Subject: Two-arm pneumatic gripper for body panels

Hello,

We build handling stations for car-body lines. We need a pneumatic gripper with two swinging arms that takes a sheet panel from both sides. Each arm must swing 90° outward, so that no part of it stands ahead of the body while the next panel comes in. We expect to need 400 a year.

At 5 bar each jaw must press with 1,600 N as it closes, measured at the middle of the tool pattern. Each arm must turn against 15 N m anywhere in its swing and carries 1 kg of tooling. Sometimes only one arm meets a panel, with the same force. Air is oil-free, 6 bar at most, and our throttles set one second a stroke. If the air fails, the grip must stay shut. A fitter must be able to release it by hand.

Closed, it may measure 460 x 215 x 80 mm. Behind the arms it must fit a 60 mm gap. The limit on mass is 7.5 kg. The middle of the tool pattern must stand at least 55 mm ahead of the body.

These interfaces are fixed:
- Arms: tool faces 135 mm apart when closed. Holes every 15 mm, alternately 6 H7 and 9 mm, two of each, the first (6 H7) 9 mm from the end.
- Narrow sides: a recess 55 long and 5 deep, starting 36.5 mm behind the arm pivots, with four M8 on 32 x 30 mm and two 8 H7 midway along the 32.
- Wide faces: two M10 and two 10 H7 on opposite corners of 50 x 45 mm, the first row 55 mm behind the pivots, with a 12 mm keyway midway.
- Air: G1/4.
- Signals: 24 V, PNP, M12 A-coded four-pin plug. Pin 1 plus, 3 minus, 4 open, 2 closed and locked.

Dust and weld spatter land on the gripper, and nobody will grease it. No loose cables outside, please.

Regards,
Station Engineering

# The design

**Two jobs for one piston**

The middle of the tool pattern lies 112.5 mm ahead of the pivot, so 1,600 N there means 180 N m per arm. The swing asks for only 15 N m. A rack and pinion would need the large moment all the way. On a 28 mm radius that is 6.4 kN per arm, or 25,700 mm² of piston at 5 bar, and it would not hold without air. A toggle gives a modest moment through the swing and a large one at the end, and it locks.

Each arm gets a crank of 28 mm. A link of 33.5 mm joins it to a fork head on the piston rod. The moment per arm is never less than half the piston force times 28 mm; the lowest point is fully open. Two arms at 15 N m therefore need 1,070 N, plus about 100 N for the seals.

**Why the piston pulls to close**

The links must push the crank pins outward to close the jaws, so the closed cranks point back toward the cylinder. If the fork stayed behind the cranks, it would have to run from 28 mm to beyond 50 mm and return to 33 mm during one opening. One stroke cannot do that. So the fork runs 62 mm forward into the nose to open, and the piston pulls it back. The rod costs 7 % of the area on the closing side.

The fork stops 1 mm past dead centre. A load on the jaws then pushes the piston onto the cylinder bottom with 2 x 6,430 x 1/33.5 = 384 N, and the clamp stays shut without air.

**A cylinder for a 60 mm gap**

A round bore with just enough area would be 57 mm. With 3.5 mm walls it is 64 mm thick before it has covers. Two small cylinders would fit but double the rods and seals. I choose one flat-oval bore, 95 x 34 mm. Its area is 2,982 mm², or 2,781 mm² on the rod side, which gives 1,390 N at 5 bar. The tube is 41 mm thick and the covers 51 mm. The oval also keeps the piston from turning.

The flats bow under pressure. A hinged strip of 61 mm span, 3.5 mm thick, moves 0.44 mm at 6 bar. The piston therefore has two moulded nitrile U-cups whose free lips reach 0.7 mm beyond the bore. The tube is a drawn aluminium profile, anodised. Covers and piston are milled aluminium.

**Pins, links and shafts at 6.4 kN**

The link force is 180 N m / 28 mm = 6.4 kN. Pins of 12 mm give 62 MPa in the 9 mm links and 74 MPa in the crank cheeks. Links, cranks, pins and fork head are case-hardened 16MnCr5, ground where they run. Links and fork head are phosphated, and cross holes in the links hold grease.

Each shaft carries 6.4 + 1.6 = 8.0 kN, shared by two sealed needle bearings on 25 mm journals. At each end a 19 mm square passes half the moment to the arm, with about 63 MPa in torsion.

**When only one arm bites**

The links no longer balance, and 6.4 kN pushes the fork head sideways. Two rollers take it, 3.2 kN each, on needle cages rated 6.1 kN static. On bare aluminium the contact pressure would be about 770 MPa and the roller would dent it. Hardened track plates therefore line the grooves over the last 16° of the arms.

With one arm loaded, the whole piston force goes into one link. The jaw shims must keep that jaw to 1,600 N.

**Arms that straddle the body**

Each arm is a fork with one leg above and one below the housing, so it cannot slide onto its shaft. It sits on the squares with V-notches, and a notched cap with two M6 screws draws each leg tight. The cap's outer land closes and the inner one keeps a gap, so the notch always grips.

Milling this shape from solid would turn most of a block into chips. At 800 arms a year I choose a steel sand casting, quenched and tempered, with tip, notches and pads milled.

**A housing in two halves**

The linkage can only be laid in from the side, so the housing splits through its middle plane. Both halves are milled from 6061-T6 plate. A die casting would need a tool for each half and still need machining at every seat; I have not costed it. The rollers need grooves 19.1 mm deep, which leave only 2.9 mm of floor in the nose. The strength of these thin floors under 4.0 kN from each bearing isn't shown and must be worked out before release.

Stop plates stand 0.1 mm off the closed cranks. They catch a blow that drives an arm past closed, but never keep the toggle from reaching dead centre.

**Signals without outside cables**

A steel flag on the rod passes two inductive switches at 1.2 mm; their range is 2.5 mm. They sit on a moulded rail that enters a slot in the housing, and their leads run inside to a potted board behind the M12 plug. The closed switch trips 0.5 mm past dead centre, so its signal means locked if it repeats within that 0.5 mm. The open switch can be moved 20 mm.

**Assembly and service**

Bearings, track plates and stop plates go into the shells first. Cranks with their links, fork head, pins, rollers and rod are laid into the lower shell, and the upper one closes over them. Head, piston, tube and bottom follow along the rod, held by four long M6 screws. The sensor cassette and the arms come last.

The cassette comes out with one M5 screw, and the arms come off with their caps. To reach the linkage, the arms, the cassette and the cylinder must come off first, because the arms straddle both shells and the cylinder head is dowelled to both.

For release by hand, the screw plug in the cylinder bottom is replaced by a longer M6 screw, which pushes the rod back over dead centre.

**Check against the brief**

- Jaw force 1,600 N: the air force reaches it at 5 bar with the jaw 0.7 mm from closed, before seal and pin friction, which bring that point nearer to closed. Housing stiffness over the thin floors is to be tested.
- Swing 15 N m: the air gives 18 N m at the weakest point after seal friction. The remaining 3 N m must cover pin friction and weight, of which the tooling takes 1.1 N m. To be tested.
- 90° each way, front clear: met. The open arms end 17 mm behind the nose. Tooling less than 63 mm deep stays behind it too.
- One arm alone: the rollers hold with a factor of 1.9 if the shims are set as above. To be tested.
- Shut without air: met by the geometry at nominal sizes. The length tolerances from shafts to piston feet must still be added up; they have to stay under the 1 mm past dead centre. Release by hand is to be tested under load.
- One second a stroke: the 6 mm air ducts see 6.5 m/s, which is low. There is no air cushion, only a buffer at open and the piston's feet at closed, so the throttles are essential. End blows with tooling are to be tested.
- Size: met, 414 x 191 x 69 mm of 460 x 215 x 80. Body behind the arms: met, 51.5 mm of 60 with the rating plate.
- Mass: met, 6.52 kg of 7.5.
- Tool pattern ahead of the body: met, 64.5 mm for at least 55.
- Tool faces: met, 135 mm apart, with 6 and 9 mm holes every 15 mm. Mounting patterns, air ports and plug: met, 32 x 30 and 50 x 45 mm, G1/4 and M12.
- Signals: supply and pins met. The closed switch must be set to trip within the last 1 mm of the stroke; how well it repeats is to be tested. "Open" comes at least 4.2 mm of piston travel early, about 9° of arm. The bare arms are behind the nose by then; the buyer must be asked whether the tooling is. If not, switch or flag must move.
- Dust, spatter and grease for life: to be tested. So is seal wear in oil-free air, with only the grease from assembly.

design.py (build123d, millimetres) builds the pieces and their assembly, and ends with product, the parts list, where each made piece names the folder of its shop programs. Its other words: bodies: what moves as one, the first standing still; joins: how the copies of a body hold; joints: a tree, each at 0 in the pose drawn; loose: taken away before the rest moves; stops: copies that meet at the end of a range; loops: pins that close a linkage; cables: drawn only; order: each copy with the way it comes from, and how far; show: about six seconds of the product at work; stands: false if it is held, hung or bolted down; mounted: what a wall, door or bench holds; in_place: wound, tied or threaded where it sits; yearly: how many are made in a year; spec: the ratings, loads, sizes and flows of such a product; drives: what moves each axis; tools: tool points with their payload. Part 1 of 2:

FILE: design.py
"""Double-arm pneumatic toggle clamp, size 63, 2 x 90 degrees, with an inductive sensor cassette.

x runs from the arms to the cylinder bottom, and the shafts stand at x = 0. The cassette side, +y, is the right.
The clamp is drawn closed: the piston has pulled the fork head just past dead centre.
"""
import math

from build123d import *


# Threads: major diameter -> pitch, tap drill
G_QUARTER = 13.157  # G1/4, ISO 228
THREADS = {3: (0.5, 2.5), 5: (0.8, 4.2), 6: (1, 5), 8: (1.25, 6.8), 10: (1.5, 8.5), G_QUARTER: (1.337, 11.8)}
CLEAR = {3: 3.4, 6: 6.6, 8: 9, 10: 10.2}
POINT = math.tan(math.radians(20))  # of a 140 degree drill
LEAD, DOWEL_LEAD = 0.5, 0.3  # lead-ins of bores and threads, and of reamed holes
REAM_STOCK, REAM_RUN = 0.2, 1  # a reamed hole is drilled this much smaller and deeper
OVERSIZE, RUBBER_OVERSIZE = 0.06, 0.2  # of slit bushes, and of soft rings, over their seats
WASHERS = {5: (5.3, 9, 0.6), 6: (6.4, 10, 0.7), 8: (8.4, 13, 0.8)}  # safety washers: bore, outside, thickness

# Toggle
SHAFT_Y = 52.5
CRANK_R = 28
FORK_PIN_Y = 19
OVER_CENTRE = 1
SWING, PLAY_TURN = 90, 0.05  # at dead centre the arms turn a little past closed
LINK_L = SHAFT_Y - FORK_PIN_Y
FORK_X = CRANK_R + OVER_CENTRE
OPEN_X = -math.sqrt(LINK_L**2 - (LINK_L - CRANK_R) ** 2)
STROKE = FORK_X - OPEN_X
LINK_LEAN = math.degrees(math.atan2(OVER_CENTRE, LINK_L))
LINK_SWING = 90 + LINK_LEAN - math.degrees(math.asin((LINK_L - CRANK_R) / LINK_L))

# Housing; heights are from the joint face
NOSE_X, NOSE_Y, NOSE_R = -48, 36, 15
HALF_W, END_X = 79.5, 130
NOSE_T, BODY_T, BAND_T, BAND_X = 22, 23.5, 25.5, 115
NOTCH_X, NOTCH_Y = 96, 59  # seat of the cassette
# Front and rear mounting faces of size 63 clamps: 4 x M8 on 32 x 30, 2 x 8 H7
RECESS_X, RECESS_L, RECESS_Y = 36.5, 55, 74.5
FACE_DOWEL_X, FACE_PITCH, FACE_Z, FACE_DOWEL_D = 63.5, 32, 15, 8
FACE_THREAD_X = (FACE_DOWEL_X - FACE_PITCH / 2, FACE_DOWEL_X + FACE_PITCH / 2)
# Lateral mounting faces of size 63 clamps: 2 x M10 and 2 x 10 H7 on 50 x 45, keyway 12 N9
SIDE_X, SIDE_Y, SIDE_DOWEL_D, MOUNT_DEPTH = (55, 100), 25, 10, 12
KEY_X, KEY_W, KEY_DEPTH = 71.5, 12, 3.3
SHELL_SCREWS = [(-25.5, 42.5), (-25.5, -42.5), (117, 25), (117, -66.5)]
SHELL_SEAT_Z, SHELL_BORE_D = 12.5, 15
SHELL_THREAD, TIE_THREAD, CAP_THREAD, FIX_THREAD = 14, 11, 12.5, 8.5  # depths of threads
DOWEL_D, LONG_DOWEL, SHORT_DOWEL, DOWEL_DEPTH = 6.01, 40, 16, 8.5  # 6 m6
DOWEL_PRESS, DOWEL_SLIP = 5.98, 6.03  # reamed holes that keep a dowel, and that slide over it
JOINT_DOWEL = {-1: DOWEL_PRESS, 1: DOWEL_SLIP}  # in the lower and the upper shell
THROUGH_DOWEL, DOWEL_TOP = (100, -66.5), 22
BLIND_DOWEL = (-36, 37)
HEAD_DOWEL_Y, HEAD_DOWEL_Z = 34, 19
DOWEL_SLOT = 0.5  # each shell carries one dowel of the head, so the head's second hole is a slot, this much longer than wide
FLOOR_Z, ROOM_X, ROOM_Y, ROOM_R = 9, (-45.8, 41), 30.5, 10  # room of the linkage
HUB_ROOM_R, LINK_ROOM_X, CRANK_ROOM_Y = 18.5, (-30, -15), 64
ROD_WAY_X, ROD_WAY_Y, ROD_GAP_Y, CORNER_R = 122, 16, 9.5, 6
GROOVE_W, GROOVE_Z, GROOVE_RUN = 22.2, 19.1, (1.5, 0.7)  # roller grooves, and their spare length at open and closed
TRACK_X, TRACK_Y, TRACK_Z, TRACK_L, TRACK_W = 21, FORK_PIN_Y + 11, FLOOR_Z + 0.1, 34, 13  # track plates
TRACK_T, TRACK_FOOT, TRACK_R, TRACK_PLAY, TRACK_LEAD = 4, 10, 3, 0.1, (0.3, 1.5)
TRACK_SCREW_AT, TRACK_BORE_D, TRACK_BORE_DEPTH, TRACK_THREAD = 8.5, 6.2, 2, 5
TRACK_RELIEF = 0.3  # behind the foot: a plate is screwed down with its back against the pocket's wall, and bears only there
TRACK_H = GROOVE_Z - TRACK_Z - TRACK_PLAY
SLOT_Z, SLOT_Y, SLOT_X, SLOT_R = 5.5, 71.3, (38, 111.3), 3.5  # slot of the cassette
LEAD_ROOM_X, LEAD_ROOM_Y, RELIEF_Y = 116, 34, -56
STOP_Z, STOP_SEAT_Y, STOP_BORE_D, STOP_WAIST = 5.5, 73.5, 11, 5  # side screws; their counterbores run into each other
STOP_L, STOP_T, STOP_H, STOP_POCKET_R = 20, 7, 10, 3  # stop plates
STOP_GAP = 0.1  # to the closed crank: more than the ground sizes from fork to plate scatter, so dead centre is always free
TIE_Y, TIE_Z, TIE_L = 44, 21, 140

# Crank shaft, links and fork head
SQUARE, SQUARE_CORNERS, JOURNAL_D, CENTRE_D = 19, 24, 25, 3.5
PAD_Z = 24  # the milled inner faces of an arm
SQUARE_Z = PAD_Z - 0.05  # the shoulders that place the arm along its shaft
CRANK_T, HUB_R, CRANK_W, CRANK_CORNER, CRANK_FILLET = 16.8, 15, 21, 6, 7
CRANK_SLOT_X, LINK_SLOT = 11, 9.25
LINK_W, LINK_T, GREASE_D = 20, 9, 3
PIN_SIZE, PIN_D, FORK_PIN_L = 12, 11.99, 37.8  # 12 g5, as the needle cages ask
EYE_D, CRANK_EYE_D = 12.02, 11.96  # ground eyes in which a pin runs, and in which it is pressed
FORK_T, FORK_EYE_R, NECK_W, NECK_L, NECK_FILLET, FORK_THREAD = 17.6, 10.5, 17, 26, 6, 18
ROLLER_D, ROLLER_BORE, ROLLER_W, ROLLER_Z, ROLLER_EDGE = 21.92, 15, 10, 8.9, 0.4
BEARING_OD, BEARING_L, BEARING_Z, BEARING_SEAL = 32, 14, 9.6, 2  # HK2514-RS; its sealed end stands out under arm and cap
DISC_D, DISC_T, DISC_SEAT_D, DISC_SEAT_Z = 35, 1, 35.2, 9.5  # DIN 988, and the recess that centres it
BEARING_SEAT = 31.96  # 32 R6, for a drawn cup in light alloy
STOP_Y = SHAFT_Y + CRANK_W / 2 + STOP_GAP

# Arm and cap, about the shaft. Tip to the size 63 shim pattern: 2 x 6 H7 and 2 x 9, each pair 30 apart
REACH, ARM_OFFSET, TIP_W, TIP_T, TIP_X = 144, 15, 28, 20, -80
TIP_FIRST, TIP_PITCH, TIP_DOWEL_D, TIP_HOLE_D = 9, 15, 6, 9
FORK_OUT, FORK_IN, SHOULDER_X, WINDOW_X = 69, 54, -95.5, -80.5
SHOULDER_R, ARM_FILLET, ARM_EDGE = 17, 6, 1.5
LEG_Y, LEG_BEND_R, KNEE_R = (16, 41.5), 25, 12
PARTING_Y, CAST_DRAFT, SEAM, ARM_DEPTH = 16.5, 1.5, 0.3, 38
PAD_EDGE, PAD_RAMP, PAD_RISE = [(-27, -20), (-29.5, PARTING_Y), (17, 45)], 20, 7  # bent at the parting line
CAP_L, CAP_H, CAP_T, CAP_STEP, CAP_BACK, CAP_GAP = 47, 20, FORK_OUT / 2 - PAD_Z, 14, 26, 1.5
ARM_ROOT_R, CAP_ROOT_R = 1, 2  # the cutters' radii in the notches
CAP_SCREW_U, CAP_ANGLE = 18.5, -135
CAP_Z = (FORK_OUT - CAP_T) / 2
LAND = CAP_L / 2 / math.sqrt(2)  # x and y of the ends of the split face
TIP_HOLES = [-REACH + TIP_FIRST + k * TIP_PITCH for k in range(4)]
MID = FORK_OUT / 2  # height of the joint face over the floor

# Cylinder
COVER_W, COVER_H, HEAD_L, BOTTOM_L, TUBE_SHOWN = 105, 51, 24, 22, 94
OVAL_L, TUBE_R = 61, 20.5  # centre to centre, and outer radius
BORE_R, TUBE_SEAT, TUBE_LEAD = 17, 2, 2  # 2982 mm2, 96 % of a 63 mm bore
SPIGOT_L, SPIGOT_PLAY, SPIGOT_LEAD = 5, 0.15, 0.4
RING_AT, RING_GROOVE, RING_DEPTH, RING_CORD = 0.3, 3.3, 1.95, 2.5
CORNER_Y, CORNER_Z, CORNER_DEPTH, CORNER_NOTCH_R = 38, 15.5, 10, 5.5
HEAD_PORT_X, HEAD_PORT_Z, BOTTOM_PORT_X = 12.5, 8.5, 11.5
HEAD_SPOT_D, BOTTOM_SPOT_D, SPOT_DEPTH = 21, 19, 0.5
PORT_THREAD, PORT_DEPTH, DUCT_D, DUCT_Y, DUCT_Z = 13.5, 23.5, 6, 32, 7
WIPER_D, WIPER_L, BUSH_D, BUSH_L, LAND_D = 22, 4, 18, 15, 16.5
SEAL_D, SEAL_H, SEAL_GROOVE, SEAL_LEAD = 24, 5, 6, 0.3
BUFFER_D, BUFFER_BORE, BUFFER_T, BUFFER_SEAT_D, BUFFER_SEAT = 31, 18, 6, 25, 3
BEAD_D, BEAD_W, BEAD_PLAY = 26.4, 1.4, 0.2  # snaps the buffer into the head
NUT_ROOM_D, NUT_ROOM = 20, 11  # in the bottom, for the piston nut
BOTTOM_BORE_D, BOTTOM_BORE_DEPTH, BOTTOM_LEAD = 11.2, 7, 0.2
ROD_SIZE, ROD_D, STUD_L, COLLAR_L, RELIEF_D, RELIEF_END = 16, 15.96, 16, 1, 7.7, 4
SPINDLE_L, SPINDLE_THREAD, ROD_LEAD, FLATS_AF, FLATS_AT, FLATS_L = 29, 14.5, 2, 13, 4, 12
PISTON_L, PISTON_PLAY, PISTON_LAND, PISTON_GROOVE, PISTON_ROOT_R = 16, 0.4, 1.8, 5, 12.2
PISTON_GROOVES = (PISTON_LAND, PISTON_L - PISTON_LAND - PISTON_GROOVE)
FOOT_Y, FOOT_W, FOOT_H = (14, 28), 16, 3  # the piston's two feet, which stand on the bottom when closed
CUP_L, CUP_HEEL, CUP_EDGE, CUP_LIP = 4.6, 1.8, 4, 1  # piston seal: length, heel, height of the sealing edges, thickness of the lips
CUP_PRESS = (0.2, 0.7)  # how far the free lips reach into the groove's root and into the bore
PISTON_BORE, ROD_RING_AT, ROD_RING_D, ROD_RING_W = 10.1, 3, 12.4, 2.1
PLATE_SIZE, PLATE_T, PLATE_R, PLATE_AT = (20, 49), 0.5, 2, (143.5, 27.5)  # rating plate
FLAG_T, FLAG_W, FLAG_Y, PAD_Y, PAD_X, PAD_L = 1, 15, 9, 12.8, 49.5, 6
FLAG_SEAT_W, FLAG_LIP = FLAG_W + 0.2, 0.8  # groove in the fork head that keeps the flag from turning
TUBE_X = END_X + HEAD_L
BOTTOM_X = TUBE_X + TUBE_SHOWN
TAIL_X = BOTTOM_X + BOTTOM_L
FLAG_X = FORK_X + NECK_L
ROD_X = FLAG_X + FLAG_T
PISTON_X = BOTTOM_X - SPIGOT_L - FOOT_H - PISTON_L
ROD_L = PISTON_X - ROD_X
BORE_AREA = 2 * BORE_R * OVAL_L + math.pi * BORE_R**2
PULL_AREA = BORE_AREA - math.pi * ROD_SIZE**2 / 4

# Sensor cassette, about the corner of its notch
FLANGE_X, FLANGE_T, FIX_X, FIX_Z = (0, 33.5), 2.5, 27.5, 20.5
SLEEVE, SLEEVE_HOLE = (5.3, 7.5, FLANGE_T - 0.1), 7.6  # bears the screw's force once the flange is tight
FENCE_X, FENCE_T, FENCE_H, FENCE_Z = 21.2, 1.4, 7.5, (-6.5, BODY_T - 0.5)
SHUTTER_T, SHUTTER_H, SHUTTER_W = 1.5, 14, 15  # lies on the mouth of the slot and closes it
RAIL_X, RAIL_Y, RAIL_Z = (-55.5, 15.2), (-44, -33), (-3, -0.5)
RAIL_RIB, RAIL_SLOT, MOULD_DRAFT = 2, 20, 0.5
SWITCH_SIZE, SWITCH_LEAD_D, OPEN_SWITCH_X, SWITCH_SET = (6, 8, 5.5), 1.6, -52.3, 0.8  # the switch for closed can be set so far each way
# A switch trips when the pad's edge passes its middle: the one for closed, half way between dead centre and the end of the stroke
SWITCH_X = (OPEN_SWITCH_X, FLAG_X + PAD_X + PAD_L / 2 - OVER_CENTRE / 2 - NOTCH_X)
SWITCH_Y = RAIL_Y[0] + SWITCH_SIZE[1] / 2
LEDGE_Y, LEDGE_H, LEDGE_RIB, LEDGE_RIB_X = RAIL_Y[0] + SWITCH_SIZE[1] + 0.1, 1.1, 1.4, (9.2, 12.8)  # keeps the switches square
LEAD_X, LEAD_Z, LEAD_HOLE_X, LEAD_HOLE = 16.3, 3.5, 17, (3.2, 10.2)
BRACKET_T, BRACKET_H, BRACKET_GAP, TAB_X, TAB_Y = 1, 15, 0.2, 12.4, 5.2
BOX_X, BOX_Y, BOX_W, BOX_R = (4.2, 20.8), (FLANGE_T + BRACKET_T, 21), 45, 1
BRACKET_X = (BOX_X[0] - 2 * BRACKET_T, BOX_X[1])
BRACKET_HOLE_X, BRACKET_HOLE_W = (10, 18.8), 12  # lets the leads in, and the potting to both sides of the board
DENT_X, DENT_Y, DENT_DEPTH = (11, 14), (12, 14.5), 0.5  # in each end of the box, at the tip of the tab
BOX_WALL, BOX_SCREW, BOX_SCREW_HOLE, BOX_PILOT, BOX_SCREW_AT, BOX_SCREW_SUNK = 1.5, 2.5, 2.8, 2.1, (8.7, 19), 0.2
BOARD_X, BOARD_T, BOARD_SIZE, BOARD_PLAY = 12.7, 1, (41.2, 15.6), 0.25
BOARD_PARTS = [((-18.2, 6.6, -0.6, 7), 1.5), ((-6.6, 6.6, -7, 3.8), 3)]  # limits and heights of the low parts and of the sockets
BOSS_X, BOSS_Z, GUIDE_Z = 11.2, 16.6, 19.7
WINDOW_LEG, WINDOW_Z = 6, (8, 19.5)
WINDOW_GAP = 0.2  # for glue at each end
WINDOW_L = WINDOW_Z[1] - WINDOW_Z[0] - 2 * WINDOW_GAP
PLUG_Y, PLUG_Z, PLUG_COLLAR, PLUG_NOSE = 12.3, -14, (14, 5), (12, 10.2)  # M12, A-coded, IEC 61076-2-101
PLUG_SHANK, PLUG_HOLE, PLUG_PIN_D, PLUG_PIN_CIRCLE, PLUG_PIN_HOLE = (10, 5), 10.1, 1, 5, 1.2
BOARD_Y = (BOX_Y[0] + BOX_Y[1] - BOX_WALL) / 2
LEAD_END = BOX_Y[0] + 2  # where a lead meets its socket

LOW = (Align.CENTER, Align.CENTER, Align.MIN)
HIGH = (Align.CENTER, Align.CENTER, Align.MAX)


# ---------------------------------------------------------------- features that many pieces share
def facing(way, *points):
    """Places for holes that enter faces which look this way."""
    return Locations(*[Plane(p, z_dir=way).location for p in points])


def sink(*steps):
    """Cuts a hole of (diameter, depth) steps at each current place."""
    corners = [(0, 0, 0), *[(d / 2, 0, -depth) for d, depth in steps]]
    if steps[-1][0]:
        corners.append((0, 0, -steps[-1][1]))
    add(Solid.revolve(Face(Wire.make_polygon(corners)), 360, Axis.Z), mode=Mode.SUBTRACT)


def mouth(d, lead=LEAD):
    return (d + 2 * lead, 0), (d, lead)


def tip(d, depth):
    return (d, depth), (0, depth + POINT * d / 2)


def tap_drill_depth(d, depth):
    return depth + 2 * THREADS[d][0]


def tapped(d, depth, drilled=None):
    core = THREADS[d][1]
    sink(*mouth(d), (d, depth), (core, depth), *tip(core, drilled or tap_drill_depth(d, depth)))


def reamer_pilot(d):
    return round(d - REAM_STOCK, 1)


def reamed(d, depth):
    sink(*mouth(d, DOWEL_LEAD), (d, depth), (reamer_pilot(d), depth), *tip(reamer_pilot(d), depth + REAM_RUN))


def span(x0, x1, y0, y1, r=0, mode=Mode.ADD):
    """A rectangle between limits, in the current sketch."""
    with Locations(((x0 + x1) / 2, (y0 + y1) / 2)):
        size = abs(x1 - x0), abs(y1 - y0)
        RectangleRounded(*size, r, mode=mode) if r else Rectangle(*size, mode=mode)


def outline(*corners, mode=Mode.ADD):
    """A polygon in the current sketch; a third number rounds that corner."""
    face = Face(Wire.make_polygon([c[:2] for c in corners]))
    for x, y, r in (c for c in corners if len(c) > 2):
        face = face.fillet_2d(r, [face.vertices().sort_by_distance((x, y, 0))[0]])
    add(face if face.normal_at().Z > 0 else -face, mode=mode)


def mirrored(corners):
    """The corners, and back along their image in the first axis."""
    return [*corners, *[(c[0], -c[1], *c[2:]) for c in reversed(corners)]]


def oval(r, mode=Mode.ADD):
    SlotCenterToCenter(OVAL_L, 2 * r, mode=mode)


def across(x):
    """A section of the cylinder at x."""
    return Plane.YZ.offset(x)


# ---------------------------------------------------------------- housing
def shell_outline():
    cheek_x, recess_end = NOSE_X + HALF_W - NOSE_Y, RECESS_X + RECESS_L
    with BuildSketch() as plan:
        outline(*mirrored([(NOSE_X, NOSE_Y, NOSE_R), (cheek_x, HALF_W, NOSE_R), (END_X, HALF_W)]))
        for side in (1, -1):
            span(RECESS_X, recess_end, side * RECESS_Y, side * HALF_W, mode=Mode.SUBTRACT)
        span(NOTCH_X, END_X, NOTCH_Y, HALF_W, mode=Mode.SUBTRACT)
    return plan.sketch


def linkage_room():
    hub_y = SHAFT_Y - math.sqrt(HUB_ROOM_R**2 - LINK_ROOM_X[1] ** 2)
    with BuildSketch() as room:
        outline(*mirrored([(ROOM_X[0], ROOM_Y, ROOM_R), (LINK_ROOM_X[0], ROOM_Y), (LINK_ROOM_X[1], hub_y), (0, CRANK_ROOM_Y), (ROOM_X[1], CRANK_ROOM_Y, CORNER_R),
                           (ROOM_X[1], ROD_WAY_Y), (ROD_WAY_X, ROD_WAY_Y, CORNER_R), (ROD_WAY_X, ROD_GAP_Y), (END_X + 2 * CORNER_R, ROD_GAP_Y)]))
        with Locations((0, SHAFT_Y), (0, -SHAFT_Y)):
            Circle(HUB_ROOM_R)
    return room.sketch


def cassette_slot():
    """The slot on the right, and the relief that matches it on the left."""
    with BuildSketch() as slot:
        outline((SLOT_X[0], SLOT_Y, SLOT_R), (LEAD_ROOM_X, SLOT_Y, SLOT_R), (LEAD_ROOM_X, LEAD_ROOM_Y, SLOT_R), (SLOT_X[1], LEAD_ROOM_Y),
                (SLOT_X[1], RELIEF_Y, CORNER_R), (CRANK_R, RELIEF_Y), (CRANK_R, SHAFT_Y), (SLOT_X[0], SHAFT_Y))
    return slot.sketch


def roller_grooves():
    with BuildSketch() as grooves:
        with Locations(*[((OPEN_X - GROOVE_RUN[0] + FORK_X + GROOVE_RUN[1]) / 2, side * FORK_PIN_Y) for side in (1, -1)]):
            SlotCenterToCenter(STROKE + sum(GROOVE_RUN), GROOVE_W)
    return grooves.sketch


def track_back(half, foot, relief=0):
    """Corners along the back of a track plate or its pocket; foot is the half width of the foot, if that is drawn."""
    return [(TRACK_T, half, TRACK_R), *[(depth, foot, TRACK_R) for depth in (TRACK_T, TRACK_W + relief) if foot]]


def track_pockets(foot):
    """Pockets that open into the roller grooves, with or without the room of the foot."""
    half = TRACK_L / 2
    with BuildSketch() as pockets:
        with Locations(*[Location((TRACK_X, side * TRACK_Y), side * 90) for side in (1, -1)]):
            outline(*mirrored([(-2 * TRACK_R, half, TRACK_R), *track_back(half, foot * (TRACK_FOOT / 2 + TRACK_PLAY), TRACK_RELIEF)]))
    return pockets.sketch


def stop_pockets():
    half = STOP_L / 2 + STOP_POCKET_R
    with BuildSketch() as pockets:
        for side in (1, -1):
            span(CRANK_R - half, CRANK_R + half, side * (STOP_Y - STOP_POCKET_R), side * (STOP_Y + STOP_T), STOP_POCKET_R)
    return pockets.sketch


def lateral_holes(level):
    """Threads and dowel holes of a wide face; seen from outside, both faces are alike."""
    return [(SIDE_X[0], -level * SIDE_Y), (SIDE_X[1], level * SIDE_Y)], [(SIDE_X[0], level * SIDE_Y), (SIDE_X[1], -level * SIDE_Y)]


def shell(level):
    """What both shells share; level is 1 for the upper and -1 for the lower one."""
    out, inward, seat = (0, 0, level), (0, 0, -level), HALF_W - STOP_SEAT_Y
    with BuildPart() as body:
        extrude(shell_outline(), level * BAND_T, dir=(0, 0, 1))
        for x0, x1, top in ((NOSE_X, RECESS_X, NOSE_T), (RECESS_X, BAND_X, BODY_T), (KEY_X, KEY_X + KEY_W, BODY_T - KEY_DEPTH)):
            with BuildSketch(Plane.XY.offset(level * top)):
                span(x0, x1, -HALF_W, HALF_W)
            extrude(amount=level * BAND_T, mode=Mode.SUBTRACT)
        for room, depth in ((linkage_room(), FLOOR_Z), (cassette_slot(), SLOT_Z), (roller_grooves(), GROOVE_Z), (stop_pockets(), STOP_Z + STOP_H / 2),
                            (track_pockets(foot=True), TRACK_Z + TRACK_T), (track_pockets(foot=False), GROOVE_Z)):
            extrude(room, level * depth, dir=(0, 0, 1), mode=Mode.SUBTRACT)
        with facing(out, *[(0, side * SHAFT_Y, level * NOSE_T) for side in (1, -1)]):
            sink(*mouth(BEARING_SEAT), (BEARING_SEAT, NOSE_T - DISC_SEAT_Z), (DISC_SEAT_D, NOSE_T - DISC_SEAT_Z), (DISC_SEAT_D, NOSE_T))
        with facing(inward, (*THROUGH_DOWEL, 0)):
            sink(*mouth(JOINT_DOWEL[level], DOWEL_LEAD), (JOINT_DOWEL[level], BODY_T))
        with facing(inward, (*BLIND_DOWEL, 0)):
            reamed(JOINT_DOWEL[level], DOWEL_DEPTH)
        with facing(inward, *[(TRACK_X, side * (TRACK_Y + TRACK_SCREW_AT), level * (TRACK_Z + TRACK_T)) for side in (1, -1)]):
            tapped(3, TRACK_THREAD)
        threads, dowels = lateral_holes(level)
        with facing(out, *[(*at, level * BODY_T) for at in threads]):
            tapped(10, MOUNT_DEPTH)
        with facing(out, *[(*at, level * BODY_T) for at in dowels]):
            reamed(SIDE_DOWEL_D, MOUNT_DEPTH)
        for side in (1, -1):
            with facing((0, side, 0), *[(x, side * RECESS_Y, level * FACE_Z) for x in FACE_THREAD_X]):
                tapped(8, MOUNT_DEPTH)
            with facing((0, side, 0), (FACE_DOWEL_X, side * RECESS_Y, level * FACE_Z)):
                reamed(FACE_DOWEL_D, MOUNT_DEPTH)
            with Locations((CRANK_R, side * HALF_W, 0)):
                Box(STOP_WAIST, 2 * seat, STOP_Z, mode=Mode.SUBTRACT)
            with facing((0, side, 0), (CRANK_R, side * HALF_W, level * STOP_Z)):
                sink((STOP_BORE_D, 0), (STOP_BORE_D, seat), (CLEAR[6], seat), (CLEAR[6], HALF_W - STOP_Y))
        with facing((1, 0, 0), *[(END_X, side * TIE_Y, level * TIE_Z) for side in (1, -1)]):
            tapped(6, TIE_THREAD)
        with facing((1, 0, 0), (END_X, -level * HEAD_DOWEL_Y, level * HEAD_DOWEL_Z)):
            reamed(DOWEL_PRESS, DOWEL_DEPTH)
    return body.part


def make_upper_shell():
    with BuildPart() as upper:
        add(shell(1))
        with facing((0, 0, 1), *[(*at, BAND_T) for at in SHELL_SCREWS]):
            seat = BAND_T - SHELL_SEAT_Z
            sink((SHELL_BORE_D, 0), (SHELL_BORE_D, seat), (CLEAR[8], seat), (CLEAR[8], BAND_T))
        with facing((0, 1, 0), (NOTCH_X + FIX_X, NOTCH_Y, FIX_Z)):
            tapped(5, FIX_THREAD)
    return upper.part


def make_lower_shell():
    with BuildPart() as lower:
        add(shell(-1))
        with facing((0, 0, 1), *[(*at, 0) for at in SHELL_SCREWS]):
            tapped(8, SHELL_THREAD)
    return lower.part


def make_stop_plate():
    with BuildPart() as plate:
        Box(STOP_L, STOP_H, STOP_T, align=HIGH)
        sink(*mouth(6), (6, STOP_T))
    return plate.part


def track_outline(foot):
    """The track lies at x = 0, with a ramp at each end."""
    half = (TRACK_L - TRACK_PLAY) / 2
    with BuildSketch() as plan:
        outline(*mirrored([(0, half - TRACK_LEAD[1]), (TRACK_LEAD[0], half), *track_back(half, foot * TRACK_FOOT / 2)]))
    return plan.sketch


def make_track_plate():
    """Bears a roller's side load when only one arm clamps: over the last 16 degrees, where that load would dent the shell."""
    with BuildPart() as plate:
        extrude(track_outline(foot=True), -TRACK_T)
        extrude(track_outline(foot=False), -TRACK_H)
        with Locations((TRACK_SCREW_AT, 0, 0)):
            CounterBoreHole(CLEAR[3] / 2, TRACK_BORE_D / 2, TRACK_BORE_DEPTH)
    return plate.part


# ---------------------------------------------------------------- toggle
def crank_outline():
    half, end = CRANK_W / 2, CRANK_R + CRANK_W / 2
    with BuildSketch() as plan:
        Circle(HUB_R)
        outline(*mirrored([(0, half), (end, half, CRANK_CORNER)]))
        fillet(plan.vertices().filter_by_position(Axis.X, 1, HUB_R), CRANK_FILLET)
    return plan.sketch


def make_crank_shaft():
    with BuildPart() as crank:
        extrude(crank_outline(), CRANK_T / 2, both=True)
        Cylinder(JOURNAL_D / 2, 2 * SQUARE_Z)
        chamfer(crank.edges().group_by(Axis.Z)[0] + crank.edges().group_by(Axis.Z)[-1], (JOURNAL_D - SQUARE_CORNERS) / 2)  # lead-ins for needles and seals
        Cylinder(SQUARE_CORNERS / 2, FORK_OUT)
        for level in (1, -1):
            with BuildSketch(Plane.XY.offset(level * SQUARE_Z)):
                Circle(HUB_R)
                Rectangle(SQUARE, SQUARE, mode=Mode.SUBTRACT)
            extrude(amount=level * MID, mode=Mode.SUBTRACT)
            with facing((0, 0, level), (0, 0, level * MID)):
                sink((CENTRE_D, 0), (0, CENTRE_D / 2 / math.tan(math.radians(30))))
        with BuildSketch():
            span(CRANK_SLOT_X, 2 * CRANK_R, -HUB_R, HUB_R)
        extrude(amount=LINK_SLOT / 2, both=True, mode=Mode.SUBTRACT)
        with facing((0, 0, 1), (CRANK_R, 0, CRANK_T / 2)):
            sink(*mouth(CRANK_EYE_D, DOWEL_LEAD), (CRANK_EYE_D, CRANK_T))
    return crank.part


def link_outline():
    with BuildSketch() as plan:
        with Locations((LINK_L / 2, 0)):
            SlotCenterToCenter(LINK_L, LINK_W)
    return plan.sketch


def make_link():
    """A cross hole through the unloaded sides of each eye holds grease."""
    with BuildPart() as link:
        extrude(link_outline(), LINK_T / 2, both=True)
        with facing((0, 0, 1), *[(x, 0, LINK_T / 2) for x in (0, LINK_L)]):
            sink(*mouth(EYE_D, DOWEL_LEAD), (EYE_D, LINK_T))
        with facing((0, 1, 0), *[(x, 0, 0) for x in (0, LINK_L)]):
            Hole(GREASE_D / 2)
    return link.part


def toggle_pin(length):
    with BuildPart() as pin:
        Cylinder(PIN_D / 2, length)
        chamfer(pin.edges().filter_by(GeomType.CIRCLE), LEAD)
    return pin.part


def make_crank_pin():
    """Pressed flush into both cheeks of the crank."""
    return toggle_pin(CRANK_T)


def make_fork_pin():
    """Floats between the floors of the roller grooves."""
    return toggle_pin(FORK_PIN_L)


def make_roller():
    with BuildPart() as roller:
        Cylinder(ROLLER_D / 2, ROLLER_W, align=LOW)
        Hole(ROLLER_BORE / 2)
        chamfer(roller.edges().filter_by(GeomType.CIRCLE), ROLLER_EDGE)
    return roller.part


def fork_outline():
    with BuildSketch() as plan:
        SlotCenterToCenter(2 * FORK_PIN_Y, 2 * FORK_EYE_R, rotation=90)
        span(0, NECK_L + FLAG_LIP, -NECK_W / 2, NECK_W / 2)
        fillet([v for v in plan.vertices() if abs(v.X - FORK_EYE_R) + abs(abs(v.Y) - NECK_W / 2) < 0.01], NECK_FILLET)
    return plan.sketch


def make_fork_head():
    with BuildPart() as fork:
        extrude(fork_outline(), FORK_T / 2, both=True)
        with BuildSketch():
            for side in (1, -1):
                span(-NECK_L, NECK_L, side * NECK_W / 2, side * 2 * FORK_PIN_Y)
        extrude(amount=LINK_SLOT / 2, both=True, mode=Mode.SUBTRACT)
        with facing((0, 0, 1), *[(0, side * FORK_PIN_Y, FORK_T / 2) for side in (1, -1)]):
            sink(*mouth(EYE_D, DOWEL_LEAD), (EYE_D, FORK_T))
        with facing((1, 0, 0), (NECK_L, 0, 0)):
            tapped(10, FORK_THREAD)
        with BuildSketch(across(NECK_L)):
            Rectangle(2 * NECK_W, FLAG_SEAT_W)
        extrude(amount=FLAG_LIP, mode=Mode.SUBTRACT)
    return fork.part


def make_switch_flag():
    """Its foot lies between rod and fork head; the raised pad damps the switches."""
    rise, kink = PAD_Y - FLAG_Y, FLAG_T * math.tan(math.radians(22.5))
    pad, end, inside, outside = PAD_X - PAD_L / 2, PAD_X + PAD_L / 2, FLAG_T, 2 * FLAG_T
    with BuildPart() as flag:
        with BuildSketch():
            outline((FLAG_T, -NECK_W / 2), (FLAG_T, FLAG_Y, inside), (pad - rise + kink, FLAG_Y, outside), (pad + kink, PAD_Y, inside), (end, PAD_Y),
                    (end, PAD_Y + FLAG_T), (pad, PAD_Y + FLAG_T, outside), (pad - rise, FLAG_Y + FLAG_T, inside), (0, FLAG_Y + FLAG_T, outside), (0, -NECK_W / 2))
        extrude(amount=FLAG_W / 2, both=True)
        with facing((-1, 0, 0), (0, 0, 0)):
            Hole(CLEAR[10] / 2, 2 * FLAG_T)
    return flag.part


# ---------------------------------------------------------------- arms
def arm_back(less=0):
    """Corners along the outside of one half of the fork as it lies on the parting, or so far under it."""
    shoulder = SHOULDER_X + less
    return [(-REACH - 10, TIP_T / 2 - less), (shoulder, TIP_T / 2 - less, ARM_FILLET), (shoulder, MID - less, SHOULDER_R), (CAP_L / 2, MID - less)]


def arm_seam():
    """The skin by which the inner half of the casting is smaller: the halves meet in a seam."""
    with BuildPart() as skin:
        with BuildSketch(Plane.XZ.offset(-PARTING_Y)) as beside:
            outline(*arm_back(SEAM), (CAP_L / 2, FORK_OUT), (-REACH - 10, FORK_OUT))
        extrude(beside.sketch.face(), ARM_DEPTH, taper=-CAST_DRAFT)
        mirror(about=Plane.XY)
    return skin.part


def arm_pads(plan, stock=0):
    """The pads inside the legs, trimmed to a plan: as milled, or as cast with stock and draft."""
    end, slope = CAP_L / 2, PAD_RAMP / PAD_RISE
    with BuildSketch(Plane.XZ.offset(-PARTING_Y)) as pad:
        span(WINDOW_X, end, PAD_Z - stock, MID - 3)
    with BuildPart() as ramp:
        for rise in (-2, PAD_RISE):
            with BuildSketch(Plane.XY.offset(PAD_Z - 1 + rise)):
                outline(*[(x - slope * rise, y) for x, y in PAD_EDGE], (2 * end, PAD_EDGE[-1][1]), (2 * end, PAD_EDGE[0][1]))
        loft(ruled=True)
    with BuildPart() as pads:
        for face in (pad.sketch.face(), -pad.sketch.face()):
            extrude(face, ARM_DEPTH, taper=CAST_DRAFT if stock else 0)
        add(ramp.part, mode=Mode.INTERSECT)
        mirror(about=Plane.XY)
        extrude(plan, FORK_OUT, both=True, mode=Mode.INTERSECT)
    return pads.part


def arm_fork(plan):
    """The fork, drafted from the parting line and trimmed to a plan."""
    with BuildSketch(Plane.XZ.offset(-PARTING_Y)) as fork:
        outline(*mirrored([*arm_back(), (CAP_L / 2, FORK_IN / 2), (WINDOW_X, FORK_IN / 2, ARM_FILLET)]))
    with BuildPart() as casting:
        for face in (fork.sketch.face(), -fork.sketch.face()):
            extrude(face, ARM_DEPTH, taper=CAST_DRAFT)
        extrude(plan, FORK_OUT, both=True, mode=Mode.INTERSECT)
    return casting.part


def arm_plan():
    notch, back = SQUARE / 2, ARM_OFFSET + TIP_W
    with BuildSketch() as plan:
        outline((-REACH, ARM_OFFSET), (TIP_X, ARM_OFFSET), (TIP_X, LEG_Y[0]), (-2 * LAND - LEG_Y[0], LEG_Y[0], LEG_BEND_R), (-LAND, -LAND), (-notch, -notch), (-notch, notch, ARM_ROOT_R), (notch, notch),
                (LAND, LAND), (2 * LAND - LEG_Y[1], LEG_Y[1], KNEE_R), (TIP_X, LEG_Y[1]), (TIP_X, back), (-REACH, back))
    return plan.sketch


def arm_blank():
    """The arm without its holes, rounded along the backs of the legs; it is cast in G42CrMo4+QT."""
    with BuildPart() as body:
        add([arm_fork(arm_plan()), arm_pads(arm_plan())])
        fillet([e for e in body.edges() if abs(e.center().Y - LEG_Y[1]) < 0.01 and abs(e.center().Z) > MID - 2 and e.length > CAP_L], ARM_EDGE)
        add(arm_seam(), mode=Mode.SUBTRACT)
    return body.part


def make_arm():
    with BuildPart() as arm:
        add(arm_blank())
        for holes, d in ((TIP_HOLES[::2], TIP_DOWEL_D), (TIP_HOLES[1::2], TIP_HOLE_D)):
            with facing((0, -1, 0), *[(x, ARM_OFFSET, 0) for x in holes]):
                sink(*mouth(d, DOWEL_LEAD), (d, TIP_W))
        along = CAP_SCREW_U / math.sqrt(2)
        with facing((1, -1, 0), *[(u, u, z) for u in (along, -along) for z in (CAP_Z, -CAP_Z)]):
            tapped(6, CAP_THREAD)
    return arm.part


def cap_outline():
    """The outer land closes on the arm; the inner one keeps a gap."""
    half, notch = CAP_L / 2, SQUARE / math.sqrt(2)
    with BuildSketch() as plan:
        outline((-half, 0), (-notch, 0), (0, notch, CAP_ROOT_R), (notch - CAP_GAP, CAP_GAP), (half, CAP_GAP), (half, CAP_H), (-half, CAP_H))
    return plan.sketch


def make_arm_cap():
    with BuildPart() as cap:
        extrude(cap_outline(), CAP_T / 2, both=True)
        with BuildSketch():
            for side in (1, -1):
                span(side * CAP_BACK / 2, side * CAP_L / 2, CAP_STEP, CAP_H)
        extrude(amount=CAP_T, both=True, mode=Mode.SUBTRACT)
        with facing((0, 1, 0), *[(side * CAP_SCREW_U, CAP_STEP, 0) for side in (1, -1)]):
            Hole(CLEAR[6] / 2)
    return cap.part


# ---------------------------------------------------------------- cylinder
def cover(length, way):
    """A cover whose tube face lies at x = 0 and looks along way: block, seat of the tube, spigot with its O-ring groove."""
    with BuildPart() as block:
        with BuildSketch(across(0)):
            Rectangle(COVER_W, COVER_H)
            with GridLocations(2 * TIE_Y, 2 * TIE_Z, 2, 2):
                Circle(CLEAR[6] / 2, mode=Mode.SUBTRACT)
        extrude(amount=-way * length)
        with BuildSketch(across(0)):
            oval(TUBE_R + SPIGOT_PLAY)
        extrude(amount=-way * TUBE_SEAT, mode=Mode.SUBTRACT)
        with BuildSketch(across(-way * TUBE_SEAT)):
            oval(BORE_R - SPIGOT_PLAY)
        extrude(amount=way * (TUBE_SEAT + SPIGOT_L))
        chamfer(block.faces().sort_by(Axis.X)[-1 if way > 0 else 0].edges(), SPIGOT_LEAD)
        with BuildSketch(across(way * RING_AT)):
            oval(TUBE_R)
            oval(BORE_R - RING_DEPTH, Mode.SUBTRACT)
        extrude(amount=way * RING_GROOVE, mode=Mode.SUBTRACT)
    return block.part


def port(spot_d):
    """A G1/4 port with its spot face."""
    core = THREADS[G_QUARTER][1]
    end = SPOT_DEPTH + PORT_THREAD
    sink((spot_d, 0), (spot_d, SPOT_DEPTH), (G_QUARTER + 2 * DOWEL_LEAD, SPOT_DEPTH), (G_QUARTER, SPOT_DEPTH + DOWEL_LEAD), (G_QUARTER, end), (core, end), *tip(core, PORT_DEPTH))


def dowel_slot(lead=0):
    """The head's second dowel hole, which points at the first."""
    with BuildSketch(across(-HEAD_L)) as slot:
        with Locations((-HEAD_DOWEL_Y, HEAD_DOWEL_Z)):
            SlotCenterToCenter(DOWEL_SLOT, DOWEL_SLIP + 2 * lead, rotation=-math.degrees(math.atan2(HEAD_DOWEL_Z, HEAD_DOWEL_Y)))
    return slot.sketch


def make_cylinder_head():
    port_x, length, lip = HEAD_PORT_X - HEAD_L, HEAD_L + SPIGOT_L, BUFFER_SEAT - BEAD_W - BEAD_PLAY
    with BuildPart() as head:
        add(cover(HEAD_L, 1))
        with facing((-1, 0, 0), (-HEAD_L, 0, 0)):
            sink(*mouth(WIPER_D), (WIPER_D, WIPER_L), (BUSH_D + 2 * LEAD, WIPER_L), (BUSH_D, WIPER_L + LEAD), (BUSH_D, WIPER_L + BUSH_L), (LAND_D, WIPER_L + BUSH_L), (LAND_D, length))
        with facing((1, 0, 0), (SPIGOT_L, 0, 0)):
            sink(*mouth(BUFFER_SEAT_D, SEAL_LEAD), (BUFFER_SEAT_D, lip), (BEAD_D + BEAD_PLAY, lip), (BEAD_D + BEAD_PLAY, BUFFER_SEAT),
                 (SEAL_D + 2 * SEAL_LEAD, BUFFER_SEAT), (SEAL_D, BUFFER_SEAT + SEAL_LEAD), (SEAL_D, BUFFER_SEAT + SEAL_GROOVE))
        for side in (1, -1):
            with facing((0, side, 0), (port_x, side * COVER_W / 2, side * HEAD_PORT_Z)):
                port(HEAD_SPOT_D)
            with facing((1, 0, 0), (SPIGOT_L, side * DUCT_Y, side * DUCT_Z)):
                sink((DUCT_D, 0), *tip(DUCT_D, SPIGOT_L - port_x))
        with facing((-1, 0, 0), (-HEAD_L, HEAD_DOWEL_Y, -HEAD_DOWEL_Z)):
            reamed(DOWEL_SLIP, DOWEL_DEPTH)
        with facing((-1, 0, 0), (-HEAD_L, -HEAD_DOWEL_Y, HEAD_DOWEL_Z)):
            sink((reamer_pilot(DOWEL_SLIP), 0), *tip(reamer_pilot(DOWEL_SLIP), DOWEL_DEPTH + REAM_RUN))
        extrude(dowel_slot(DOWEL_LEAD), DOWEL_LEAD, taper=45, mode=Mode.SUBTRACT)
        extrude(dowel_slot(), DOWEL_DEPTH, mode=Mode.SUBTRACT)
    return head.part


def make_rating_plate():
    with BuildPart() as plate:
        with BuildSketch():
            RectangleRounded(*PLATE_SIZE, PLATE_R)
        extrude(amount=PLATE_T)
    return plate.part


def corner_notches():
    with BuildSketch() as notches:
        for y in (1, -1):
            for z in (1, -1):
                span(y * CORNER_Y, y * (COVER_W / 2 + 20), z * CORNER_Z, z * (COVER_H / 2 + 20), CORNER_NOTCH_R)
    return notches.sketch


def make_cylinder_bottom():
    """The screw in its middle is a plug. A longer one in its place pushes the rod back over dead centre when there is no air."""
    with BuildPart() as bottom:
        add(cover(BOTTOM_L, -1))
        extrude(across(BOTTOM_L) * corner_notches(), -CORNER_DEPTH, mode=Mode.SUBTRACT)
        with facing((-1, 0, 0), (-SPIGOT_L, 0, 0)):
            sink(*mouth(NUT_ROOM_D), (NUT_ROOM_D, NUT_ROOM), (6 + 2 * LEAD, NUT_ROOM), (6, NUT_ROOM + LEAD))
        with facing((1, 0, 0), (BOTTOM_L, 0, 0)):
            sink((BOTTOM_BORE_D, 0), (BOTTOM_BORE_D, BOTTOM_BORE_DEPTH), (6 + 2 * BOTTOM_LEAD, BOTTOM_BORE_DEPTH), (6, BOTTOM_BORE_DEPTH + BOTTOM_LEAD), (6, BOTTOM_L))
        for side in (1, -1):
            with facing((0, side, 0), (BOTTOM_PORT_X, side * COVER_W / 2, 0)):
                port(BOTTOM_SPOT_D)
            with facing((-1, 0, 0), (-SPIGOT_L, side * DUCT_Y, 0)):
                sink((DUCT_D, 0), *tip(DUCT_D, SPIGOT_L + BOTTOM_PORT_X))
    return bottom.part


def make_cylinder_tube():
    length, wider = TUBE_SHOWN + 2 * TUBE_SEAT, TUBE_LEAD * math.tan(math.radians(30))
    with BuildPart() as tube:
        with BuildSketch(across(0)):
            oval(TUBE_R)
            oval(BORE_R, Mode.SUBTRACT)
        extrude(amount=length)
        for x, way in ((0, 1), (length, -1)):  # 30 degree lead-ins, wider than the free lips of the piston seals
            for at, r in ((x, BORE_R + wider), (x + way * TUBE_LEAD, BORE_R)):
                with BuildSketch(across(at)):
                    oval(r)
            loft(ruled=True, mode=Mode.SUBTRACT)
    return tube.part

def make_piston():
    with BuildPart() as piston:
        with BuildSketch(across(0)):
            oval(BORE_R - PISTON_PLAY)
        extrude(amount=PISTON_L)
        chamfer(piston.edges().group_by(Axis.X)[0] + piston.edges().group_by(Axis.X)[-1], LEAD)
        for x in PISTON_GROOVES:
            with BuildSketch(across(x)):
                oval(BORE_R)
                oval(PISTON_ROOT_R, Mode.SUBTRACT)
            extrude(amount=PISTON_GROOVE, mode=Mode.SUBTRACT)
        with BuildSketch(across(PISTON_L)):
            for side in (1, -1):
                span(side * FOOT_Y[0], side * FOOT_Y[1], -FOOT_W / 2, FOOT_W / 2)
        extrude(amount=FOOT_H)
        with facing((-1, 0, 0), (0, 0, 0)):
            sink(*mouth(PISTON_BORE, SEAL_LEAD), (PISTON_BORE, ROD_RING_AT), (ROD_RING_D, ROD_RING_AT), (ROD_RING_D, ROD_RING_AT + ROD_RING_W), (PISTON_BORE, ROD_RING_AT + ROD_RING_W), (PISTON_BORE, PISTON_L))
    return piston.part


def make_piston_seal():
    """An oval U-cup, drawn as moulded, whose lips open toward the pressure, along +z. The outer lip follows the tube's flats, which 6 bar bow by 0.5."""
    inner, outer, heel = PISTON_ROOT_R - CUP_PRESS[0], BORE_R + CUP_PRESS[1], (PISTON_ROOT_R + 0.1, BORE_R - PISTON_PLAY)
    with BuildPart() as seal:
        with BuildSketch(mode=Mode.PRIVATE) as way:
            oval(PISTON_ROOT_R)
        with BuildSketch(Plane.YZ):
            outline((heel[0], 0), (heel[1], 0), (heel[1], CUP_HEEL), (outer, CUP_EDGE), (outer - 0.4, CUP_L), (outer - 0.8, CUP_L), (heel[1] - CUP_LIP - 0.1, CUP_HEEL, 0.5),
                    (heel[0] + CUP_LIP, CUP_HEEL, 0.5), (inner + 0.8, CUP_L), (inner + 0.3, CUP_L), (inner, CUP_EDGE), (heel[0], CUP_HEEL))
        sweep(path=way.wire())
    return seal.part


def rod_profile():
    """Radius and height, from the stud in the fork head, whose collar centres the flag, to the spindle in the piston."""
    end, bevel = ROD_L + SPINDLE_L, ROD_LEAD * POINT
    return [(4, -STUD_L), (5, 1 - STUD_L), (5, -RELIEF_END), (RELIEF_D / 2, -RELIEF_END), (RELIEF_D / 2, -COLLAR_L), (5, -COLLAR_L), (5, 0), (ROD_D / 2 - 0.3, 0), (ROD_D / 2, 0.3),
            (ROD_D / 2, ROD_L - ROD_LEAD), (ROD_D / 2 - bevel, ROD_L), (5, ROD_L), (5, end - 1), (4, end)]


def make_piston_rod():
    with BuildPart() as rod:
        with BuildSketch(Plane.XZ):
            outline((0, -STUD_L), *rod_profile(), (0, ROD_L + SPINDLE_L))
        revolve(axis=Axis.Z)
        with BuildSketch(Plane.YZ):  # spanner flats
            for side in (1, -1):
                span(side * FLATS_AF / 2, side * ROD_SIZE, FLATS_AT, FLATS_AT + FLATS_L)
        extrude(amount=ROD_SIZE, both=True, mode=Mode.SUBTRACT)
    return rod.part


def make_buffer():
    bore, foot, bead, head = BUFFER_BORE / 2, (BUFFER_SEAT_D - BEAD_PLAY) / 2, BEAD_D / 2, BUFFER_D / 2
    with BuildPart() as buffer:
        with BuildSketch(Plane.XZ):
            outline((bore, 0), (foot, 0), (bead, BEAD_W - 0.3), (bead, BEAD_W), (foot, BEAD_W), (foot, BUFFER_SEAT), (head, BUFFER_SEAT), (head, BUFFER_T), (bore, BUFFER_T))
        revolve(axis=Axis.Z)
        chamfer(buffer.edges().group_by(Axis.Z)[-1], LEAD)
    return buffer.part


# ---------------------------------------------------------------- sensor cassette
def rail_front(y):
    """The drafted front edge of the rail's leg."""
    return FLANGE_X[0] + y * math.tan(math.radians(MOULD_DRAFT))


def switch_slots():
    with BuildSketch() as slots:
        for x, length in ((SWITCH_X[0] + RAIL_SLOT / 2, RAIL_SLOT), (SWITCH_X[1], 2 * SWITCH_SET)):
            with Locations((x, SWITCH_Y)):
                SlotCenterToCenter(length, CLEAR[3])
    return slots.sketch


def switch_ledge():
    """A step behind the switch for open, and two ribs behind the one for closed."""
    draft, top = math.tan(math.radians(MOULD_DRAFT)), RAIL_Z[1] + LEDGE_H
    with BuildPart() as ledge:
        with BuildSketch(Plane.XY.offset(RAIL_Z[1])):
            span(RAIL_X[0] + 1, rail_front(RAIL_Y[1]) - 1, LEDGE_Y, RAIL_Y[1])
            for x in LEDGE_RIB_X:
                tip_half, root_half = LEDGE_RIB / 2, LEDGE_RIB / 2 - draft * LEDGE_Y
                outline((x - tip_half, LEDGE_Y), (x + tip_half, LEDGE_Y), (x + root_half, 0), (x - root_half, 0))
        extrude(amount=2 * LEDGE_H)
        split(bisect_by=Plane((0, LEDGE_Y, top), z_dir=(0, -draft, 1)), keep=Keep.BOTTOM)
    return ledge.part


def make_cassette_carrier():
    draft, top = math.tan(math.radians(MOULD_DRAFT)), Plane.XZ.offset(-FLANGE_T)
    thick = [(y, RAIL_Z[0] - draft * (y - SWITCH_Y), RAIL_Z[1] + draft * (y - SWITCH_Y)) for y in (RAIL_Y[0], 0)]
    with BuildPart() as carrier:
        with BuildSketch(Plane.YZ):  # the rail thins toward its free edge
            outline(*[(y, low) for y, low, _ in thick], *[(y, high) for y, _, high in thick[::-1]])
        extrude(amount=-RAIL_X[0] + 1, both=True)
        with BuildSketch():
            outline((RAIL_X[0] + 0.1, RAIL_Y[0]), (RAIL_X[1] - 0.4, RAIL_Y[0]), (RAIL_X[1], 0), (rail_front(0), 0), (rail_front(RAIL_Y[1]), RAIL_Y[1]), (RAIL_X[0], RAIL_Y[1]))
        extrude(amount=SLOT_Z, both=True, mode=Mode.INTERSECT)
        with BuildSketch(Plane.XY.offset(RAIL_Z[0] + 0.5)):
            span(RAIL_X[0] + 1, rail_front(RAIL_Y[1]) - 1, RAIL_Y[1] - RAIL_RIB, RAIL_Y[1])
        extrude(amount=-RAIL_RIB - 0.5)
        add(switch_ledge())
        extrude(switch_slots(), SLOT_Z, both=True, mode=Mode.SUBTRACT)
        with BuildSketch(top):
            outline(*mirrored([(FLANGE_X[0], BODY_T, 0.5), (BAND_X - NOTCH_X, BODY_T), (BAND_X - NOTCH_X, BAND_T, 0.5), (FLANGE_X[1], BAND_T, 0.5)]))
            with Locations((FIX_X, FIX_Z)):
                Circle(SLEEVE_HOLE / 2, mode=Mode.SUBTRACT)
            with Locations((LEAD_HOLE_X, 0)):
                RectangleRounded(*LEAD_HOLE, 1, mode=Mode.SUBTRACT)
        extrude(amount=FLANGE_T)
        with BuildSketch(top) as fence:
            span(FENCE_X, FENCE_X + FENCE_T, *FENCE_Z)
        extrude(-fence.sketch.face(), FENCE_H, taper=MOULD_DRAFT)
        with BuildSketch(top) as shutter:
            span(FLANGE_X[0], FLANGE_X[0] + SHUTTER_T, -SHUTTER_W / 2, SHUTTER_W / 2)
        extrude(-shutter.sketch.face(), SHUTTER_H - FLANGE_T, taper=MOULD_DRAFT)
        with facing((0, -1, 0), *[(BOX_SCREW_AT[0], 0, side * BOX_SCREW_AT[1]) for side in (1, -1)]):
            sink((2 * (BOX_SCREW + BOX_SCREW_SUNK), 0), (BOX_SCREW_HOLE, BOX_SCREW + BOX_SCREW_SUNK - BOX_SCREW_HOLE / 2), (BOX_SCREW_HOLE, FLANGE_T))
    return carrier.part


def make_cassette_bracket():
    x0, x1, t = *BRACKET_X, BRACKET_T
    wide, base, flat = BOX_W / 2 + BRACKET_GAP, FLANGE_T + t, BOX_W / 2 + BRACKET_GAP - t
    with BuildPart() as bracket:
        with BuildSketch():  # base and back
            outline((x1, FLANGE_T), (x1, base), (x0 + t, base, t), (x0 + t, BRACKET_H), (x0, BRACKET_H), (x0, FLANGE_T, 2 * t))
        extrude(amount=flat, both=True)
        with BuildSketch(Plane.XZ.offset(-TAB_Y)):  # the tabs that guard the ends of the box
            outline(*mirrored([(x0, wide + t, 2 * t), (TAB_X, wide + t), (TAB_X, wide), (x0 + t, wide, t)]))
        extrude(amount=TAB_Y - BRACKET_H)
        with BuildSketch(Plane.XZ):
            with Locations(*[(BOX_SCREW_AT[0], side * BOX_SCREW_AT[1]) for side in (1, -1)]):
                Circle(BOX_SCREW_HOLE / 2)
            span(*BRACKET_HOLE_X, -BRACKET_HOLE_W / 2, BRACKET_HOLE_W / 2, t)
        extrude(amount=-base, mode=Mode.SUBTRACT)
    return bracket.part


def box_rim():
    return Plane.XZ.offset(-BOX_Y[0])


def box_outside():
    with BuildPart() as outside:
        with BuildSketch(box_rim()) as rim:
            span(*BOX_X, -BOX_W / 2, BOX_W / 2, BOX_R)
        extrude(-rim.sketch.face(), BOX_Y[1] - BOX_Y[0], taper=MOULD_DRAFT)
    return outside.part


def box_inside():
    """The room in the box, between the screw bosses, the guides of the board and the plug's socket, and the screws' pilot holes."""
    x0, x1, half = BOX_X[0] + BOX_WALL, BOX_X[1] - BOX_WALL, BOX_W / 2 - BOX_WALL
    back, front, depth = BOARD_X - BOARD_PLAY, BOARD_X + BOARD_T + 2 * BOARD_PLAY, BOX_Y[1] - BOX_Y[0] - BOX_WALL
    socket_x = BOX_X[1] - PLUG_SHANK[1]
    with BuildPart() as inside:
        with BuildSketch(box_rim()) as room:
            outline(*mirrored([(x0, BOSS_Z), (BOSS_X, BOSS_Z), (BOSS_X, GUIDE_Z - 1.5), (back, GUIDE_Z - 1.5), (back, half), (front, half), (front, GUIDE_Z), (socket_x, GUIDE_Z), (socket_x, half), (x1, half)]))
            span(socket_x, x1, -half, PLUG_Z + PLUG_HOLE / 2 + BOX_WALL, mode=Mode.SUBTRACT)
            with Locations(*[(BOX_SCREW_AT[0], side * BOX_SCREW_AT[1]) for side in (1, -1)]):
                Circle(BOX_PILOT / 2)
        for face in room.sketch.faces():
            extrude(-face, depth, taper=MOULD_DRAFT)
    return inside.part


def window_notch():
    with BuildPart() as notch:
        with BuildSketch(Plane.XZ.offset(WINDOW_LEG - BOX_Y[1])) as floor:
            span(BOX_X[1] - WINDOW_LEG, BOX_X[1] + 1, *WINDOW_Z)
        extrude(-floor.sketch.face(), WINDOW_LEG + 1, taper=-MOULD_DRAFT)
    return notch.part


def plug_cradle():
    """Open toward the rim, so that the plug slides in already soldered to the board."""
    r, wider = PLUG_HOLE / 2, (PLUG_Y - BOX_Y[0]) * math.tan(math.radians(MOULD_DRAFT))
    with BuildPart() as cradle:
        with BuildSketch(across(BOX_X[1])):
            with Locations((PLUG_Y, PLUG_Z)):
                Circle(r)
                outline(*mirrored([(BOX_Y[0] - PLUG_Y, r + wider), (0, r)]))
        extrude(amount=-PLUG_SHANK[1] - 0.5)
        add(box_outside(), mode=Mode.INTERSECT)
    return cradle.part


def box_dent(level, reach):
    """A drafted dent in one end of the box, from its floor so far outward."""
    with BuildPart() as dent:
        with BuildSketch(Plane.XY.offset(level * (BOX_W / 2 - DENT_DEPTH))) as floor:
            span(*DENT_X, *DENT_Y)
        extrude(floor.sketch.face() if level > 0 else -floor.sketch.face(), reach, taper=-MOULD_DRAFT)
    return dent.part


def make_connector_box():
    with BuildPart() as box:
        add(box_outside())
        add([box_inside(), window_notch(), plug_cradle()], mode=Mode.SUBTRACT)
        add([box_dent(level, 1) for level in (1, -1)], mode=Mode.SUBTRACT)
    return box.part


def make_led_window():
    with BuildPart() as window:
        with BuildSketch():
            outline((0, 0), (WINDOW_LEG, 0), (WINDOW_LEG, BOX_WALL), (BOX_WALL, BOX_WALL), (BOX_WALL, WINDOW_LEG), (0, WINDOW_LEG))
        extrude(amount=WINDOW_L)
    return window.part


def make_sensor_board():
    with BuildPart() as board:
        with BuildSketch():
            Rectangle(*BOARD_SIZE)
            with Locations((-PLUG_Z, PLUG_Y - BOARD_Y)), PolarLocations(PLUG_PIN_CIRCLE / 2, 4, 45):
                Circle(PLUG_PIN_HOLE / 2, mode=Mode.SUBTRACT)
        extrude(amount=BOARD_T)
    return board.part


# ---------------------------------------------------------------- bought parts
def turned(*profile):
    """A part of revolution about z, from its (radius, height) corners."""
    with BuildPart() as part:
        with BuildSketch(Plane.XZ):
            outline(*profile)
        revolve(axis=Axis.Z)
    return part.part


def ring(bore, outside, height):
    return turned((bore / 2, 0), (outside / 2, 0), (outside / 2, height), (bore / 2, height))


def socket(across_flats, top, depth):
    add(Solid.extrude(Face(Wire.make_polygon([Vector(across_flats / math.sqrt(3), 0, top).rotate(Axis.Z, 60 * k) for k in range(6)])), (0, 0, -depth)), mode=Mode.SUBTRACT)


def make_cap_screw(d, length):
    head, key = {5: (8.5, 4), 6: (10, 5), 8: (13, 6)}[d]
    with BuildPart() as screw:
        add(turned((0, -length), (d / 2 - 0.6, -length), (d / 2, 0.6 - length), (d / 2, 0), (head / 2, 0), (head / 2, 0.9 * d), (head / 2 - 0.1 * d + 0.05, d), (0, d)))
        socket(key, d, 0.55 * d)
    return screw.part


def make_button_screw():
    with BuildPart() as screw:
        add(turned((0, -6), (1.15, -6), (1.5, -5.65), (1.5, 0), (2.85, 0), (2.85, 0.25), (2.3, 1.1), (1.3, 1.65), (0, 1.65)))
        socket(2, 1.65, 1.1)
    return screw.part


def make_box_screw():
    with BuildPart() as screw:
        add(turned((0, -10), (0.8, -10), (BOX_SCREW / 2, -9), (BOX_SCREW / 2, -BOX_SCREW / 2), (BOX_SCREW, 0), (0, 0)))
        socket(1.5, 0, 1)
    return screw.part


def make_piston_nut():
    with BuildPart() as nut:
        with BuildSketch():
            RegularPolygon(8, 6, major_radius=False)
        extrude(amount=8.4)
        add(turned((0, 8.4), (7.5, 8.4), (7.5, 10.3), (6.4, 11.4), (0, 11.4)))
        Hole(5)
    return nut.part


def make_dowel(length):
    r = DOWEL_D / 2
    return turned((0, 0), (r - 0.3, 0), (r, 1.2), (r, length - 0.5), (r - 0.4, length), (0, length))


def make_bearing_cup():
    """With its lip seal, as fitted, at the upper end."""
    r, shaft, seal = BEARING_OD / 2, JOURNAL_D / 2, BEARING_L - BEARING_SEAL - 1
    return turned((shaft + 0.5, 0), (r, 0, 0.8), (r, BEARING_L, 0.8), (shaft + 1, BEARING_L), (shaft + 1, seal + 1.2), (shaft, seal + 2.2), (shaft, seal + 1.6), (shaft + 1, seal),
                  (r - 1, seal), (r - 1, 1), (shaft + 0.5, 1))


def needle_cage(bore, needle, count, z0, z1):
    middle = (bore + needle) / 2
    with BuildPart() as cage:
        with Locations((0, 0, z0)):
            add(ring(2 * middle - 0.4 * needle, 2 * middle + 0.5 * needle, z1 - z0))
        with Locations((0, 0, (z0 + z1) / 2)), PolarLocations(middle, count):
            Cylinder(needle / 2 - 0.01, z1 - z0 - 1.4)
    return cage.part


def make_bearing_needles():
    return needle_cage(JOURNAL_D, 2.5, 26, 1.1, BEARING_L - BEARING_SEAL - 1.1)


def make_roller_needles():
    return needle_cage(PIN_SIZE, (ROLLER_BORE - PIN_SIZE) / 2, 16, 0.1, ROLLER_W - 0.1)


def make_rod_bush():
    r, out = ROD_SIZE / 2, (BUSH_D + OVERSIZE) / 2
    return turned((r, 0), (out - 0.2, 0), (out, 0.6), (out, BUSH_L - 0.6), (out - 0.2, BUSH_L), (r, BUSH_L))
